Makers of plug-in computer cards to VITA 46 need a right-angle connector header for the card's backplane edge. It brings power, slow utility signals and a few fast pairs from the backplane receptacle to the card. The card maker fits it once, without soldering it to the card, by pushing it down with a flat press tool, and can't see the holes while doing so. After that it mates each time the card is pushed home. Card guides align it and ejectors hold it.

A bad joint costs far more than the header, but buyers do compare prices: it is a middle-priced product. The yearly volume is 200,000.

| Item | Target or limit |
|---|---|
| Receptacle (given) | eight flat blades, 0.6 mm thick, 16.8 mm high, in columns 2 to 9 of nine at 1.8 mm; reach 8.3 mm from the header's front wall; opening 16.2 mm high |
| Contact rows (given) | nine at 1.8 mm; middle row 5.45 mm off the card's face |
| Card holes (given) | 8 x 7 plated, 1.8 x 1.35 mm apart, 0.46 ±0.05 mm; first row 1.5 mm from the edge |
| Locating holes (given) | two of 0.6 mm, 1.15 mm behind the last row, in columns 2 and 6 |
| Width | 16.2 mm at most; other modules stand alongside |
| Height | 20.3 mm at most, one card slot |
| Depth | 25 mm at most |
| Mass | 7 g at most |
| Power | six rails of 12.5 A, up to 12 V, 30 °C rise at most |
| Signals | 15 slow lines of 1 A; four 100 ohm pairs at 6.25 Gbaud |
| Mating order | ground and power at least 1 mm before signals |
| Mating | 0.75 N per contact, 200 times |
| Press load | 600 N |
| Environment | -55 to +105 °C |

## Design

## What the loads come to

I measure x across the header, y back from the front wall's mating face, and z from the press face to the card, whose surface is at z = 14.7 mm.

- **Mating:** 9 x 0.75 N is about 7 N per blade, 54 N in all, in either direction.
- **Tilting:** that force acts 5.45 mm off the card, which gives 294 N·mm. Unmating is the worse way: the header pivots on the card's edge, and the farthest tail row, 9.6 mm away, is pulled with 294 x 9.6 / (8 x 266.6) = 1.3 N per tail.
- **Pressing in:** 600 N over 56 tails is 10.7 N each, or 75 N per blade.
- **Power:** six rails on three blades with seven holes each give three holes per rail and one spare per blade. At 12.5 A per rail that is 4.2 A per tail.

The blades reach 2.95 mm past the card's surface, so the front of the header must hang over the card's edge.

## Blades, joints and housing: the choices

| Choice | Option | Result |
|---|---|---|
| Blades | Circuit boards | Chosen. One outline serves four copper patterns, with a ground plane behind the fast pairs |
| | Stamped conductors moulded into resin | Four patterns need four dies and moulds, and there is no continuous ground plane |
| | Solid copper for the power blades | 3 x 180 mm³ weighs 4.8 g against 1.0 g in board. The header reaches about 9 g; the limit is 7 g |
| Blade to tail | Soldered fork | Chosen |
| | Sprung fork | See below |
| Housing | Cover and base | Chosen |
| | One piece | Boards enter their forks along z, but the front slots close round both board edges, so they can't get in |

For a sprung fork I would want 1 N per tine. At 500 MPa, with a 1.7 mm arm in 0.2 mm strip, the tine must be √(6 x 1 x 1.7 / (0.2 x 500)) = 0.32 mm wide. It then bends only 0.027 mm. A 0.6 mm board varies by about ±0.06 mm, or 0.03 mm per side, so some tines would barely touch. Solder removes that dependence.

## From board to card hole

Each contact is one flat stamping: fork, barbed stem and tail. The fork's jaws stand 0.52 mm apart, so each tine bends 0.04 mm on a 0.6 mm board. That gives about 0.3 N, enough to hold the board until soldering.

A solid tail that is tight in a 0.51 mm hole is at least 0.10 mm too big for a 0.41 mm one. I therefore split the tail into an eye, 0.56 mm wide, with two 0.17 mm legs. It is 0.05 to 0.15 mm wider than the hole. In the smallest hole its slot still has 0.07 mm left.

Two guide pins reach 2.6 mm past the floor and the tails 1.6 mm, so the pins enter first by 1.0 mm. Their 0.5 x 0.3 mm section can shift 0.016 mm forward or back in its hole. Over 7.2 mm between pins that allows 0.25° of turn, or about 0.06 mm at the farthest tail. The tails' 0.12 mm tips can be off by 0.14 mm and still enter the smallest hole.

## Where the 600 N goes

The cover's roof is flat outside and parallel to the card. Each board's long edge lies on the floor of a groove in the roof. The force runs through roof, board, solder and contact into the tail. The contact's shoulder faces the card, so it can't help here; it takes the 1.3 N pull from unmating.

A board loaded with 75 N on edge would buckle at roughly π² x 20,000 x 0.196 / 12.5² = 250 N, without counting its slots. The solder is the weak link: 10.7 N on two tine edges of 0.2 x 1.4 mm is 19 MPa before any fillet is counted.

## Holding eight boards both ways

The mating push goes into the base's rear wall, on which each board's rear edge bears. For the pull, a notch in the board straddles a 0.8 mm lip at the front of the floor. A small crush rib on each lip takes up the end play. If the pull flattens it, the bearing stress on the lip is 7 / (0.6 x 1.0) = 12 MPa.

Slots 0.76 mm wide leave 0.08 mm on each side of a board. The roof's grooves slope by 0.5°, as do the board edges on them. Sliding the cover on therefore wedges the boards to their final depth, 0.1 mm short of the fork roots.

## Closing the housing

At the front, the base's floor is held between a step in the cover's front wall and a groove for its tongues. A key in the slot of the empty first column locates it sideways. At the rear, four oblong pegs pass through the base's wall and are heat-staked. They fill their holes, so no play remains, and their heads add only 0.3 mm to the depth.

At a nominal 16.2 mm, a header moulded slightly large could foul the module next to it. The cover and base are therefore 16.1 mm wide, with a moulding tolerance of ±0.1 mm. Beside the last board this leaves about 0.4 mm of wall. I don't rely on filling that over the whole side. It becomes a kerb round the board's edges, and the middle stays open.

## Pieces, materials and processes

| Piece | Count | Material | Process | What it asks of the shape |
|---|---|---|---|---|
| Cover | 1 | PPS-GF40 | Injection moulding along the boards, a slide for the press face | 0.5° draft; slots open along the pull; gate sunk 0.14 mm below the press face |
| Base | 1 | PPS-GF40 | Injection moulding along the tails, a slide for the peg holes | Pockets open along the pull; drafted rear wall |
| Boards | 3 power, 3 slow, 2 for pairs | FR4, copper, hard gold on the pads | Etched, plated and routed in panels | Round inside corners |
| Contact | 56 | Phosphor bronze, 0.2 mm, tinned | Progressive die | Flat outline, coined tail |
| Guide pin | 2 | Phosphor bronze, 0.3 mm, tinned | Progressive die | Flat outline, coined ends |

The housing must survive soldering at up to 245 °C. PPS melts near 280 °C; PBT, at about 225 °C, would not survive. No finished catalogue parts are used; resin, strip and solder are bought as stock.

## Order of assembly

1. Press the contacts into the base from inside, tails first, a row of eight at a time. The 0.6 mm stem seat lets the 0.56 mm eye through.
2. Press in the guide pins from the card side.
3. Push the eight boards into their forks, almost home.
4. Slide the cover on from the front and stake the pegs.
5. Reflow the solder with the header lying on its roof, then test continuity and tail positions.

## Check against the brief

| Target | Verdict |
|---|---|
| Receptacle and contact rows | Sizes met: eight blades of 0.6 x 16.8 mm at 1.8 mm, 8.3 mm reach, 16.2 mm opening, middle 14.7 - 9.25 = 5.45 mm off the card. The nine pad rows come with the copper; fit in a receptacle to be tested |
| Card and locating holes | Positions met: 8 x 7 tails at 1.8 x 1.35 mm, pins 13.0 - 11.85 = 1.15 mm behind them in columns 2 and 6; the front wall clears the card's edge by 0.25 mm |
| Width 16.2 mm | Met, 16.1 mm, or 16.2 mm at the top of the tolerance. The filling of the thin kerb beside the last board is still to be tried in the mould |
| Height 20.3 mm | Met, 18.5 mm |
| Depth 25 mm | Met, 22.4 mm from blade tips to peg heads |
| Mass 7 g | About 5.5 g by estimate with bare boards. That leaves 1.5 g for copper and solder, which must be added up before release |
| Six rails of 12.5 A, 30 °C rise | To be tested. At 12.5 A a rail loses 12.5² x (3.3/3 + 0.5) mΩ = 0.25 W; I estimate that the boards run 21 °C above the card without air cooling, not counting the receptacle's own loss. The gap between rails for 12 V has to be set in the copper layout |
| Slow lines and fast pairs | Line count met: 3 x 7 = 21 tails for 15 slow lines, 2 x 7 = 14 for the pairs' 8 conductors; current, impedance and signal rate to be tested |
| Ground and power first | To be tested. It depends on the copper, which is laid out separately; signal pads should start about 1.5 mm further back |
| Mating load, 200 times | To be tested. I expect a tail to hold about 4 N against 1.3 N |
| 600 N press load | To be tested, above all the solder |
| -55 to +105 °C | To be tested |
| Middle price at 200,000 a year | Not costed |

Two weak spots stay open. The press force passes through solder, so the joints need sampling by X-ray, and the load on the tail in the tightest hole must be worked out and compared with the joint's strength. The open side also leaves the last board's outer tines bare for about 1.1 mm, only 0.3 mm inside the base's side. They need an insulating cover, which isn't in the model yet, unless the buyer confirms that the module alongside is insulated there.

design.py (build123d, millimetres) builds the pieces and their assembly, and ends with product, the parts list, where each made piece names the folder of its shop programs. Its other words: bodies: what moves as one, the first standing still; joins: how the copies of a body hold; flexible: thin and springy; order: each copy with the way it comes from, and how far; set: formed after fitting; part_of: the larger machine; yearly: how many are made in a year; spec: the ratings, loads, sizes and flows of such a product; tools: tool points with their payload.

FILE: design.py
"""Right-angle backplane plug, VITA 46 P0: eight circuit-board wafers, 56 press-fit tails."""
from math import pi, radians, tan

from build123d import *


# Grid of VITA 46: columns along x, card rows A to G along y, backplane rows a to i down z
PITCH, COLUMNS = 1.8, 9  # the first column stays empty
TAIL_PITCH, TAIL_ROWS, ROW_A = 1.35, 7, 3.75
PAD_PITCH, PAD_ROWS = 1.8, 9
WIDTH, HEIGHT = COLUMNS * PITCH, 18.5
DRAFT, PLAY, LEAD = 0.5, 0.1, 0.15  # play and lead-ins
KERB = 0.85  # the half wall beside the last wafer fills only so far, so it is a frame round that wafer's edges

# Cover; y = 0 is the face of its front wall
COVER_WIDTH = 16.1  # with +-0.1 for moulding it stays within WIDTH
SHROUD_LENGTH, MOUTH, SHROUD_LEAD = 5.6, 16.2, 0.3
WALL, WALL_STEP, ROOT_RADIUS = 2.0, 2.7, 0.3
ROOF, ROOF_END = 4.2, 12.8
HEEL_Y, HEEL_SLOPE, HEEL_HEIGHT = 11.4, 0.8, 1.2
SLOT, SPARE_SLOT = 0.76, 0.4
SPARE_X = 1.1  # the empty slot stands a little inboard of its column, for a wall that fills
BRIDGE_Z, BRIDGE = 7.8, 1.3
POCKET_Z, POCKET_LENGTH, POCKET_WIDTH, POCKET_DEPTH = 3.4, 3.8, 0.4, 0.4
PEG, PEG_STRAIGHT, PEG_Z, PEG_HEAD, HEAD_HEIGHT = 0.8, 0.6, 2.7, 1.7, 0.4  # oblong
GATE_PAD, GATE_SINK = 0.8, 0.14

# Base
FLOOR_IN, CARD_FACE = 11.1, 14.7
REAR, REAR_END, REAR_RIB, BASE_WIDTH = 13.8, 0.2, 0.7, 16.1
NOTCH_Z, NOTCH_DEPTH, NOTCH_ROOT, NOTCH_MOUTH = 13.4, 0.5, 0.6, 1.1
RELIEF, RELIEF_DEPTH = (0.9, 0.55), 0.2
LIP, LIP_Z, CRUSH = 0.8, 12.2, 0.05
TONGUE, TONGUE_LENGTH = 1.0, 0.7

# Wafers
WAFER, BLADE, NOSE = 0.6, 16.8, 8.3
NOSE_TAPER, NOSE_DROP = 2.7, 0.35
BEVEL, BEVEL_ANGLE = 0.3, 30
SEAT = 13.2  # the mounting edge
HOLE, HOLE_Y, HOLE_Z = 2.2, 10.3, 3.4

# Contacts; the eye presses into a plated hole of the VITA 46 card, taken as 0.46 +-0.05
STRIP, TAIL, NECK, TIP = 0.2, 1.6, 0.4, 0.12
EYE, EYE_LEG, EYE_LENGTH, EYE_FLAT, EYE_Z, EYE_RADIUS = 0.56, 0.17, 1.2, 0.3, 15.35, 0.8
EYE_END = 0.12  # the slot's round ends
STEM, SHOULDER_Z, BARBS, BARB_PITCH = 0.6, 13.7, (0.04, 0.02), 0.3  # the leading barb is the lower
FORK, FORK_GAP, FORK_MOUTH, TINE_TIP, FORK_TIP_Z = 1.1, 0.7, 0.8, 1.04, 11.3
GRIP_Z, GRIP_LENGTH, FORK_PRESS = 11.6, 0.1, 0.04  # the tines hold the wafer with 0.3 N each until they are soldered to it

# Guide pins, for holes of 0.6 in the card
GUIDE_COLUMNS, GUIDE_Y = (1, 5), 13.0
GUIDE, GUIDE_STRIP, GUIDE_LENGTH, GUIDE_COLLAR = 0.5, 0.3, 2.6, 0.7
GUIDE_POINT, GUIDE_TIP, GUIDE_COIN = 0.4, 0.2, 0.08
COLLAR_DEPTH, GUIDE_DEPTH = 0.25, 1.1

COLUMN_X = [PITCH * (k + 0.5) for k in range(COLUMNS)]
WAFER_X = COLUMN_X[1:]
RIB_X = [x - PITCH / 2 for x in WAFER_X]
PEG_X, GATE_X = [RIB_X[k] for k in (0, 2, 5, 7)], RIB_X[4]
TAIL_Y = [ROW_A + TAIL_PITCH * k for k in range(TAIL_ROWS)]
PAD_Z = [HEIGHT / 2 + PAD_PITCH * ((PAD_ROWS - 1) / 2 - k) for k in range(PAD_ROWS)]
TAILS = [(x, y) for x in WAFER_X for y in TAIL_Y]
GUIDES = [(COLUMN_X[k], GUIDE_Y) for k in GUIDE_COLUMNS]
LEAN = tan(radians(DRAFT))
WAFER_LOW, WAFER_HIGH = (HEIGHT - BLADE) / 2, (HEIGHT + BLADE) / 2
FORK_ROOT = SEAT + PLAY  # the roof sets each wafer's depth in its forks, and the solder fixes it there
FORK_ROOM = (FORK + PLAY, STRIP + PLAY)
STEM_END = SHOULDER_Z + PLAY + len(BARBS) * BARB_PITCH
HEAD_Y = REAR - (NOTCH_Z - PEG_Z) * LEAN
PEG_HOLE = PEG + PLAY
ON_EDGE = (Align.CENTER, Align.MIN)


def across(y):
    """The plane across the plug at y, with x and z as its axes; it faces the front."""
    return Plane.XZ.offset(-y)


def both_sides(half):
    """A symmetric outline from its right half. A corner is (x, y), or (x, y, radius)."""
    return half + [(-x, *rest) for x, *rest in reversed(half)]


def rounded(corners):
    """The face inside such an outline."""
    with BuildSketch() as outline:
        Polygon(*[corner[:2] for corner in corners], align=None)
        for x, y, radius in (corner for corner in corners if len(corner) == 3):
            fillet(outline.vertices().sort_by_distance((x, y, 0))[0], radius)
    return outline.sketch


def rear_wall_y(z):
    """The drafted inside of the base's rear wall, on which the roof's end bears."""
    return ROOF_END + (FLOOR_IN - z) * LEAN


def roof_z(y):
    """The drafted inside of the roof, on which the base's rear ribs bear."""
    return ROOF - (y - WALL_STEP) * LEAN


def peg_area(width):
    return pi * width**2 / 4 + PEG_STRAIGHT * width


def make_cover(staked=True):
    with BuildPart() as cover:
        # front wall and roof; the roof's outside is parallel to the card, for the flat press tool
        with BuildSketch(Plane.YZ):
            corner = roof_z(ROOF_END) - LEAD
            Polygon((-SHROUD_LENGTH, LEAD), (LEAD - SHROUD_LENGTH, 0), (HEEL_Y, 0), (HEEL_Y + HEEL_SLOPE, HEEL_HEIGHT),
                    (rear_wall_y(HEEL_HEIGHT), HEEL_HEIGHT), (rear_wall_y(corner), corner), (ROOF_END - LEAD, roof_z(ROOF_END - LEAD)),
                    (WALL_STEP, ROOF), (WALL_STEP, FLOOR_IN - LEAD), (WALL_STEP - LEAD, FLOOR_IN), (WALL, FLOOR_IN), (WALL, HEIGHT),
                    (-SHROUD_LENGTH, HEIGHT - (WALL + SHROUD_LENGTH) * LEAN), align=None)
        extrude(amount=WIDTH)
        # drafted sides, widest at the heel
        with BuildSketch():
            with Locations((WIDTH / 2, 0)):
                Polygon(*both_sides([(COVER_WIDTH / 2 - (HEEL_Y + SHROUD_LENGTH) * LEAN, -SHROUD_LENGTH), (COVER_WIDTH / 2, HEEL_Y), (COVER_WIDTH / 2, REAR)]), align=None)
        extrude(amount=HEIGHT, mode=Mode.INTERSECT)
        # the mouth between the shrouds takes the VITA 46 J0 receptacle
        with BuildSketch(across(0)):
            with Locations((WIDTH / 2, HEIGHT / 2)):
                Rectangle(WIDTH, MOUTH)
        extrude(amount=SHROUD_LENGTH, taper=-DRAFT, mode=Mode.SUBTRACT)
        chamfer(cover.edges().filter_by(Axis.X).group_by(Axis.Y)[0].sort_by(Axis.Z)[1:3], SHROUD_LEAD)
        roots = ((0, (HEIGHT - MOUTH) / 2), (0, (HEIGHT + MOUTH) / 2), (WALL_STEP, ROOF))
        fillet([cover.edges().sort_by_distance((WIDTH / 2, y, z))[0] for y, z in roots], ROOT_RADIUS)
        # slots, which run on as grooves in the shrouds and the roof
        for length in (SHROUD_LENGTH, -REAR):
            with BuildSketch(across(0)):
                with Locations([(x, WAFER_LOW) for x in WAFER_X]):
                    Rectangle(SLOT, BLADE + PLAY, align=ON_EDGE)
                with Locations((SPARE_X, WAFER_LOW)):
                    Rectangle(SPARE_SLOT, BLADE + PLAY, align=ON_EDGE)
            extrude(amount=length, taper=-DRAFT, mode=Mode.SUBTRACT)
        # the last wall is a kerb along each edge of its wafer
        with BuildSketch(across(0)):
            with Locations((WIDTH, WAFER_LOW + KERB)):
                Rectangle(PITCH, BLADE + PLAY - 2 * KERB, align=ON_EDGE)
        extrude(amount=-REAR, taper=-DRAFT, mode=Mode.SUBTRACT)
        with Locations((WIDTH, HEEL_Y, 0)):  # it ends at the heel, with the roof under it
            Box(PITCH, REAR - HEEL_Y, ROOF, align=(Align.CENTER, Align.MIN, Align.MIN), mode=Mode.SUBTRACT)
        # bridge over the empty slot, and the pocket beside it
        with BuildSketch(across(0)):
            with Locations((SPARE_X, BRIDGE_Z)):
                Rectangle(SLOT, BRIDGE)
        extrude(amount=-WALL)
        with BuildSketch(across(0)):
            with Locations((RIB_X[0], POCKET_Z)):
                SlotOverall(POCKET_LENGTH, POCKET_WIDTH, rotation=90)
        extrude(amount=-POCKET_DEPTH, mode=Mode.SUBTRACT)
        # groove for the base's tongues: its far side and the wall's step hold the floor between them without play
        with BuildSketch(Plane.YZ.offset(WAFER_X[0])):
            end, low = WALL - TONGUE_LENGTH - PLAY, NOTCH_Z - TONGUE - PLAY
            Polygon((end, low), (WALL, low), (WALL, NOTCH_Z + LEAD), (WALL - LEAD, NOTCH_Z), (end, NOTCH_Z), align=None)
        extrude(amount=WAFER_X[-1] - WAFER_X[0], mode=Mode.SUBTRACT)
        # pad in the heel, where the gate is cut off below the press face
        with BuildSketch(across(HEEL_Y)):
            with Locations((GATE_X, GATE_SINK)):
                Rectangle(GATE_PAD, HEEL_HEIGHT, align=ON_EDGE)
        extrude(amount=-HEEL_SLOPE)
        # pegs through the base's rear wall: moulded long enough to fill their holes and form heads when heat-staked
        stock = peg_area(PEG_HOLE) * (HEAD_Y - ROOF_END) + peg_area(PEG_HEAD) * HEAD_HEIGHT
        steps = [(PEG_HOLE, ROOF_END, HEAD_Y - ROOF_END), (PEG_HEAD, HEAD_Y, HEAD_HEIGHT)] if staked else [(PEG, ROOF_END, stock / peg_area(PEG))]
        for width, start, length in steps:
            with BuildSketch(across(start)):
                with Locations([(x, PEG_Z) for x in PEG_X]):
                    SlotCenterToCenter(PEG_STRAIGHT, width, rotation=90)
            extrude(amount=-length)
        chamfer(cover.edges().group_by(Axis.Y)[-1], LEAD)
    return cover.part


def make_base():
    with BuildPart() as base:
        # floor and rear wall
        with BuildSketch(Plane.YZ):
            Polygon((rear_wall_y(0), 0), (REAR, 0), (REAR, NOTCH_Z), (WALL, NOTCH_Z), (WALL, FLOOR_IN), (ROOF_END, FLOOR_IN), align=None)
        extrude(amount=WIDTH)
        # ribs that form the rear slots; their ends bear on the roof
        with BuildSketch(Plane.XY.offset(FLOOR_IN)):
            with Locations([(x, ROOF_END) for x in (*RIB_X, WIDTH)]):
                Rectangle(PITCH - SLOT, 2 * REAR_RIB)
        extrude(amount=roof_z(ROOF_END - REAR_RIB) - FLOOR_IN, taper=DRAFT)
        # drafted outside
        with BuildSketch(Plane.XY.offset(NOTCH_Z)) as plan:
            with Locations((WIDTH / 2, WALL)):
                Rectangle(BASE_WIDTH, REAR - WALL, align=ON_EDGE)
        extrude(amount=REAR_END - NOTCH_Z, taper=DRAFT, mode=Mode.INTERSECT)
        # the face that sits on the card, its rear edge notched between the columns
        with BuildSketch(Plane.XY.offset(NOTCH_Z)):
            add(plan.sketch_local)
            with Locations([(x, REAR) for x in (0, *RIB_X, WIDTH)]):
                Polygon(*both_sides([(NOTCH_ROOT / 2, -NOTCH_DEPTH), (NOTCH_MOUTH / 2, 0)]), align=None, mode=Mode.SUBTRACT)
        extrude(amount=CARD_FACE - NOTCH_Z)
        # tongues for the cover's front wall, and a round-nosed key for its empty slot, which locates it sideways
        with BuildSketch(across(WALL + LIP)):
            with Locations([(x, NOTCH_Z - TONGUE) for x in RIB_X[1:]]):
                Rectangle(PITCH - SLOT, TONGUE, align=ON_EDGE)
        extrude(amount=LIP + TONGUE_LENGTH)
        with BuildSketch(Plane.XY.offset(FLOOR_IN)):
            with Locations((SPARE_X, WALL)):
                SlotOverall(2 * TONGUE_LENGTH, SPARE_SLOT, rotation=90)
        extrude(amount=NOTCH_Z - FLOOR_IN)
        # floor slots with flared mouths, each closed by a lip that hooks the wafer's notch
        for start, end, depth in ((WALL, WALL + LIP, LIP_Z), (WALL + LIP, ROOF_END, FORK_ROOT)):
            with BuildSketch(across(start)):
                with Locations([(x, FLOOR_IN) for x in WAFER_X]):
                    Rectangle(SLOT, depth - FLOOR_IN, align=ON_EDGE)
            extrude(amount=start - end, mode=Mode.SUBTRACT)
        with BuildSketch(across(WALL)):
            with Locations([(x, FLOOR_IN) for x in WAFER_X]):
                Polygon(*both_sides([(SLOT / 2 + PLAY, 0), (SLOT / 2, LEAD)]), align=None)
        extrude(amount=WALL + REAR_RIB - ROOF_END, mode=Mode.SUBTRACT)
        # the last slot's outer wall is a kerb round the roots of the tines
        with BuildSketch(across(WALL)):
            with Locations((WIDTH, FLOOR_IN)):
                Rectangle(PITCH - SLOT, FORK_ROOT - KERB - FLOOR_IN, align=ON_EDGE)
        extrude(amount=WALL + REAR_RIB - ROOF_END, mode=Mode.SUBTRACT)
        # a crush rib on each lip wedges its wafer against the rear wall
        with Locations([(x, WALL + LIP, LIP_Z) for x in WAFER_X]):
            Cone(PLAY / 2, PLAY + CRUSH, FORK_ROOT - LIP_Z, align=(Align.CENTER, Align.CENTER, Align.MIN))
        # coring in the empty column
        with BuildSketch(Plane.XY.offset(FLOOR_IN)):
            first, last = WALL + LIP, ROOF_END - REAR_RIB - PLAY
            with Locations((SPARE_X, (first + last) / 2)):
                SlotOverall(last - first, SPARE_SLOT, rotation=90)
        extrude(amount=FORK_ROOT - FLOOR_IN, mode=Mode.SUBTRACT)
        # contact cavities: room for the fork, a seat that fits the barbed stem both ways, a relief round the tail
        for size, low, high in ((FORK_ROOM, FLOOR_IN, SHOULDER_Z), ((STEM, STRIP), SHOULDER_Z, CARD_FACE), (RELIEF, CARD_FACE - RELIEF_DEPTH, CARD_FACE)):
            with BuildSketch(Plane.XY.offset(low)):
                with Locations(TAILS):
                    Rectangle(*size)
            extrude(amount=high - low, mode=Mode.SUBTRACT)
        # seats of the guide pins, which fit both ways too
        for size, depth in (((GUIDE, GUIDE_STRIP), GUIDE_DEPTH + PLAY), ((GUIDE_COLLAR + PLAY, GUIDE_STRIP + PLAY), COLLAR_DEPTH)):
            with BuildSketch(Plane.XY.offset(CARD_FACE)):
                with Locations(GUIDES):
                    Rectangle(*size)
            extrude(amount=-depth, mode=Mode.SUBTRACT)
        # holes for the cover's pegs
        with BuildSketch(across(REAR)):
            with Locations([(x, PEG_Z) for x in PEG_X]):
                SlotCenterToCenter(PEG_STRAIGHT, PEG_HOLE, rotation=90)
        extrude(amount=REAR - ROOF_END, mode=Mode.SUBTRACT)
    return base.part


def wafer_outline():
    """The routed blank, lying flat: its x is the plug's y, its y the plug's -z. Its long edge lies on the groove's floor, to carry the press-in force."""
    with BuildSketch() as blank:
        corners = [(-NOSE, WAFER_HIGH - NOSE_DROP), (NOSE_TAPER - NOSE, WAFER_HIGH), (WALL - PLAY, WAFER_HIGH), (WALL - PLAY, SEAT),
                   (ROOF_END, SEAT), (ROOF_END, WAFER_LOW - ROOF_END * LEAN), (0, WAFER_LOW),
                   (NOSE_TAPER - NOSE, WAFER_LOW), (-NOSE, WAFER_LOW + NOSE_DROP)]
        Polygon(*[(y, -z) for y, z in corners], align=None)
        with Locations((WALL + LIP / 2, -SEAT)):  # notch over the base's lip
            SlotCenterToCenter(2 * (SEAT - LIP_Z), LIP + 2 * PLAY, rotation=90, mode=Mode.SUBTRACT)
        with Locations((HOLE_Y, -HOLE_Z)):  # tooling hole
            Circle(HOLE / 2, mode=Mode.SUBTRACT)
    return blank.sketch


def make_wafer():
    """The bare board of all four wafers, which differ in their copper. Its bevelled blade enters the VITA 46 J0 receptacle."""
    blank = wafer_outline()
    with BuildPart() as wafer:
        extrude(blank, amount=WAFER, dir=(0, 0, 1))
        with BuildSketch(Plane.XZ):
            rise = BEVEL * tan(radians(BEVEL_ANGLE))
            Polygon((-NOSE, 0), (BEVEL - NOSE, 0), (-NOSE, rise), align=None)
            Polygon((-NOSE, WAFER), (-NOSE, WAFER - rise), (BEVEL - NOSE, WAFER), align=None)
        extrude(amount=HEIGHT, mode=Mode.SUBTRACT)
    return wafer.part


def barbs(half, start, way):
    """Saw teeth on one edge of a stem, from start toward its leading end."""
    return [corner for k, barb in enumerate(BARBS) for corner in ((half, start + way * k * BARB_PITCH), (half + barb, start + way * (k + 1 / 4) * BARB_PITCH))]


def contact_jaw():
    """The inside of one tine, from the fork's root to its tip, drawn free: the jaw stands FORK_PRESS into the wafer, and solder fills the gap behind it. y is the plug's z."""
    grip = WAFER / 2 - FORK_PRESS
    return [(FORK_GAP / 2, FORK_ROOT, STRIP / 2), (FORK_GAP / 2, GRIP_Z + 3 * GRIP_LENGTH), (grip, GRIP_Z + GRIP_LENGTH / 2, STRIP / 2),
            (grip, GRIP_Z - GRIP_LENGTH / 2, STRIP / 2), (FORK_MOUTH / 2, FORK_TIP_Z)]


def contact_flank():
    """The outside of the tine, the shoulder and the barbed stem."""
    return [(TINE_TIP / 2, FORK_TIP_Z), (FORK / 2, FORK_ROOT), (FORK / 2, SHOULDER_Z), (STEM / 2, SHOULDER_Z),
            *barbs(STEM / 2, SHOULDER_Z + PLAY, 1), (STEM / 2, STEM_END)]


def eye_edge(middle, end, *end_radius):
    """One edge of a leg of the eye, by its half widths."""
    return [(end, EYE_Z - EYE_LENGTH / 2, *end_radius), (middle, EYE_Z - EYE_FLAT / 2, EYE_RADIUS),
            (middle, EYE_Z + EYE_FLAT / 2, EYE_RADIUS), (end, EYE_Z + EYE_LENGTH / 2, *end_radius)]


def contact_tail():
    """The outside of the needle tail. Beyond the eye's ends it is narrower than the hole."""
    return [(NECK / 2, CARD_FACE - PLAY), *eye_edge(EYE / 2, NECK / 2), (TIP / 2, CARD_FACE + TAIL)]


def contact_eye():
    return both_sides(eye_edge(EYE / 2 - EYE_LEG, EYE_END / 2, EYE_END / 2))


def make_contact():
    tail = rounded([(0, STEM_END), (STEM / 2, STEM_END), *contact_tail(), (0, CARD_FACE + TAIL)])
    body, eye = rounded(both_sides(contact_jaw() + contact_flank())), rounded(contact_eye())
    with BuildPart() as contact:
        # the tail, its flanks and its point coined round
        revolve(tail, Axis.Y)
        Box(FORK, 2 * HEIGHT, STRIP, mode=Mode.INTERSECT)
        # fork, stem and eye
        extrude(body, amount=STRIP / 2, both=True)
        extrude(eye, amount=STRIP / 2, both=True, mode=Mode.SUBTRACT)
    return contact.part


def guide_pin_outline():
    """Barbed shank, collar and pointed pin; y = 0 is the face that sits on the card."""
    half = GUIDE / 2
    return both_sides([(half - PLAY / 2, -GUIDE_DEPTH), *reversed(barbs(half, -COLLAR_DEPTH - PLAY, -1)), (half, -COLLAR_DEPTH),
                       (GUIDE_COLLAR / 2, -COLLAR_DEPTH), (GUIDE_COLLAR / 2, -PLAY), (half, 0), (half, GUIDE_LENGTH - GUIDE_POINT), (GUIDE_TIP / 2, GUIDE_LENGTH)])


def make_guide_pin():
    with BuildPart() as pin:
        with BuildSketch():
            Polygon(*guide_pin_outline(), align=None)
        extrude(amount=GUIDE_STRIP, dir=(0, 0, 1))
        # both ends are coined, to lead into the base and into the card
        ends = pin.edges().filter_by(Axis.X).group_by(Axis.Y)
        chamfer(ends[0] + ends[-1], GUIDE_COIN)
    return pin.part


def in_column(x):
    """A wafer's place: upright in its slot, fingers toward -x."""
    return Plane((x + WAFER / 2, 0, 0), x_dir=(0, 1, 0), z_dir=(-1, 0, 0)).location


if __name__ == "__main__":
    wafer, contact, guide_pin = make_wafer(), make_contact(), make_guide_pin()
    assembly = Compound(children=[
        Location((0, 0, 0)) * make_cover(),  # Cover-1
        Location((0, 0, 0)) * make_base(),  # Base-1
        *[in_column(x) * wafer for x in WAFER_X[:3]],  # Power wafer
        *[in_column(x) * wafer for x in WAFER_X[3:6]],  # Single-ended wafer
        in_column(WAFER_X[6]) * wafer,  # Odd wafer-1
        in_column(WAFER_X[7]) * wafer,  # Even wafer-1
        *[Location((x, y, 0), (90, 0, 0)) * contact for x, y in TAILS],  # Contact
        *[Location((x, y + GUIDE_STRIP / 2, CARD_FACE), (90, 0, 0)) * guide_pin for x, y in GUIDES],  # Guide pin
    ])

WAFERS = [f"{kind} wafer-{k + 1}" for kind, count in (("Power", 3), ("Single-ended", 3), ("Odd", 1), ("Even", 1)) for k in range(count)]
CONTACTS = [f"Contact-{k + 1}" for k in range(len(TAILS))]
PINS = [f"Guide pin-{k + 1}" for k in range(len(GUIDES))]
HOUSING = {"material": "PPS-GF40", "finish": "#70747f plastic"}
RAIL_AMPS, SIGNAL_AMPS = 12.5, 1  # three contacts share a rail
RAILS, CONTACT_OHMS, COPPER_OHMS = 6, 0.0033, 0.0005  # a contact from its solder to its eye; a rail on its wafer
RAIL_WATTS = RAIL_AMPS**2 * (CONTACT_OHMS / 3 + COPPER_OHMS)

product = {
    "name": "Right-angle backplane plug, 8 wafers, 56 positions",
    "yearly": 200000,
    "pieces": {
        "Cover": {"folder": "cover", **HOUSING, "set": True},
        "Base": {"folder": "base", **HOUSING},
        "Power wafer": {"folder": "power_wafer", "material": "FR4"},
        "Single-ended wafer": {"folder": "single_ended_wafer", "material": "FR4"},
        "Odd wafer": {"folder": "odd_wafer", "material": "FR4"},
        "Even wafer": {"folder": "even_wafer", "material": "FR4"},
        "Contact": {"folder": "contact", "material": "phosphor bronze", "finish": "tin", "flexible": True},
        "Guide pin": {"folder": "guide_pin", "material": "phosphor bronze", "finish": "tin"},
    },
    "bodies": {"plug": ["Base-1"]},
    "joins": [["Cover-1", "Base-1", "stake"],  # the heads clamp the rear wall to the roof's end
              *[[name, "Base-1", "press"] for name in CONTACTS + PINS],  # by their barbs, up to a shoulder
              *[[name, WAFERS[k // TAIL_ROWS], "solder"] for k, name in enumerate(CONTACTS)]],  # the lands' solder is reflowed onto the tines once the cover is on
    "order": [{"put": ["Base-1"]},
              {"put": CONTACTS, "from": [0, 0, -1], "travel": 20},
              {"put": PINS, "from": [0, 0, 1], "travel": 5},
              {"put": WAFERS, "from": [0, 0, -1], "travel": 20},  # a flat ram leaves their long edges level, a little short of home
              {"put": ["Cover-1"], "from": [0, -1, 0], "travel": 25}],  # its sloping grooves wedge them home; then staking and reflow
    "part_of": "VITA 46 plug-in card",
    "spec": {"size": [COVER_WIDTH, NOSE + HEAD_Y + HEAD_HEIGHT, HEIGHT], "grams": 5.5,
             "volts": 12, "watts": round(RAILS * RAIL_WATTS, 1),  # it draws nothing: the highest rail, and its loss with all six rails at full load
             "mates": [["Cover-1", "VITA 46 P0 plug"], ["Base-1", "VITA 46 P0 press-fit footprint"]],
             "swap": {"pull": [0, 0, -1], "grip": "Base-1", "tools": True},  # in service it goes with its card; at a bench it is pushed out by its tails
             "amps": {"Contact-1": RAIL_AMPS / 3, "Contact-56": SIGNAL_AMPS},
             "loads": [{"on": "Power wafer-1", "newtons": 7, "way": [0, 1, 0]},  # mating: nine springs at 0.75 N
                       {"on": "Even wafer-1", "newtons": 7, "way": [0, -1, 0]},  # unmating
                       {"on": "Cover-1", "newtons": 600, "way": [0, 0, 1], "at": [WIDTH / 2, TAIL_Y[3], 0]}]},  # pressing into the card
}
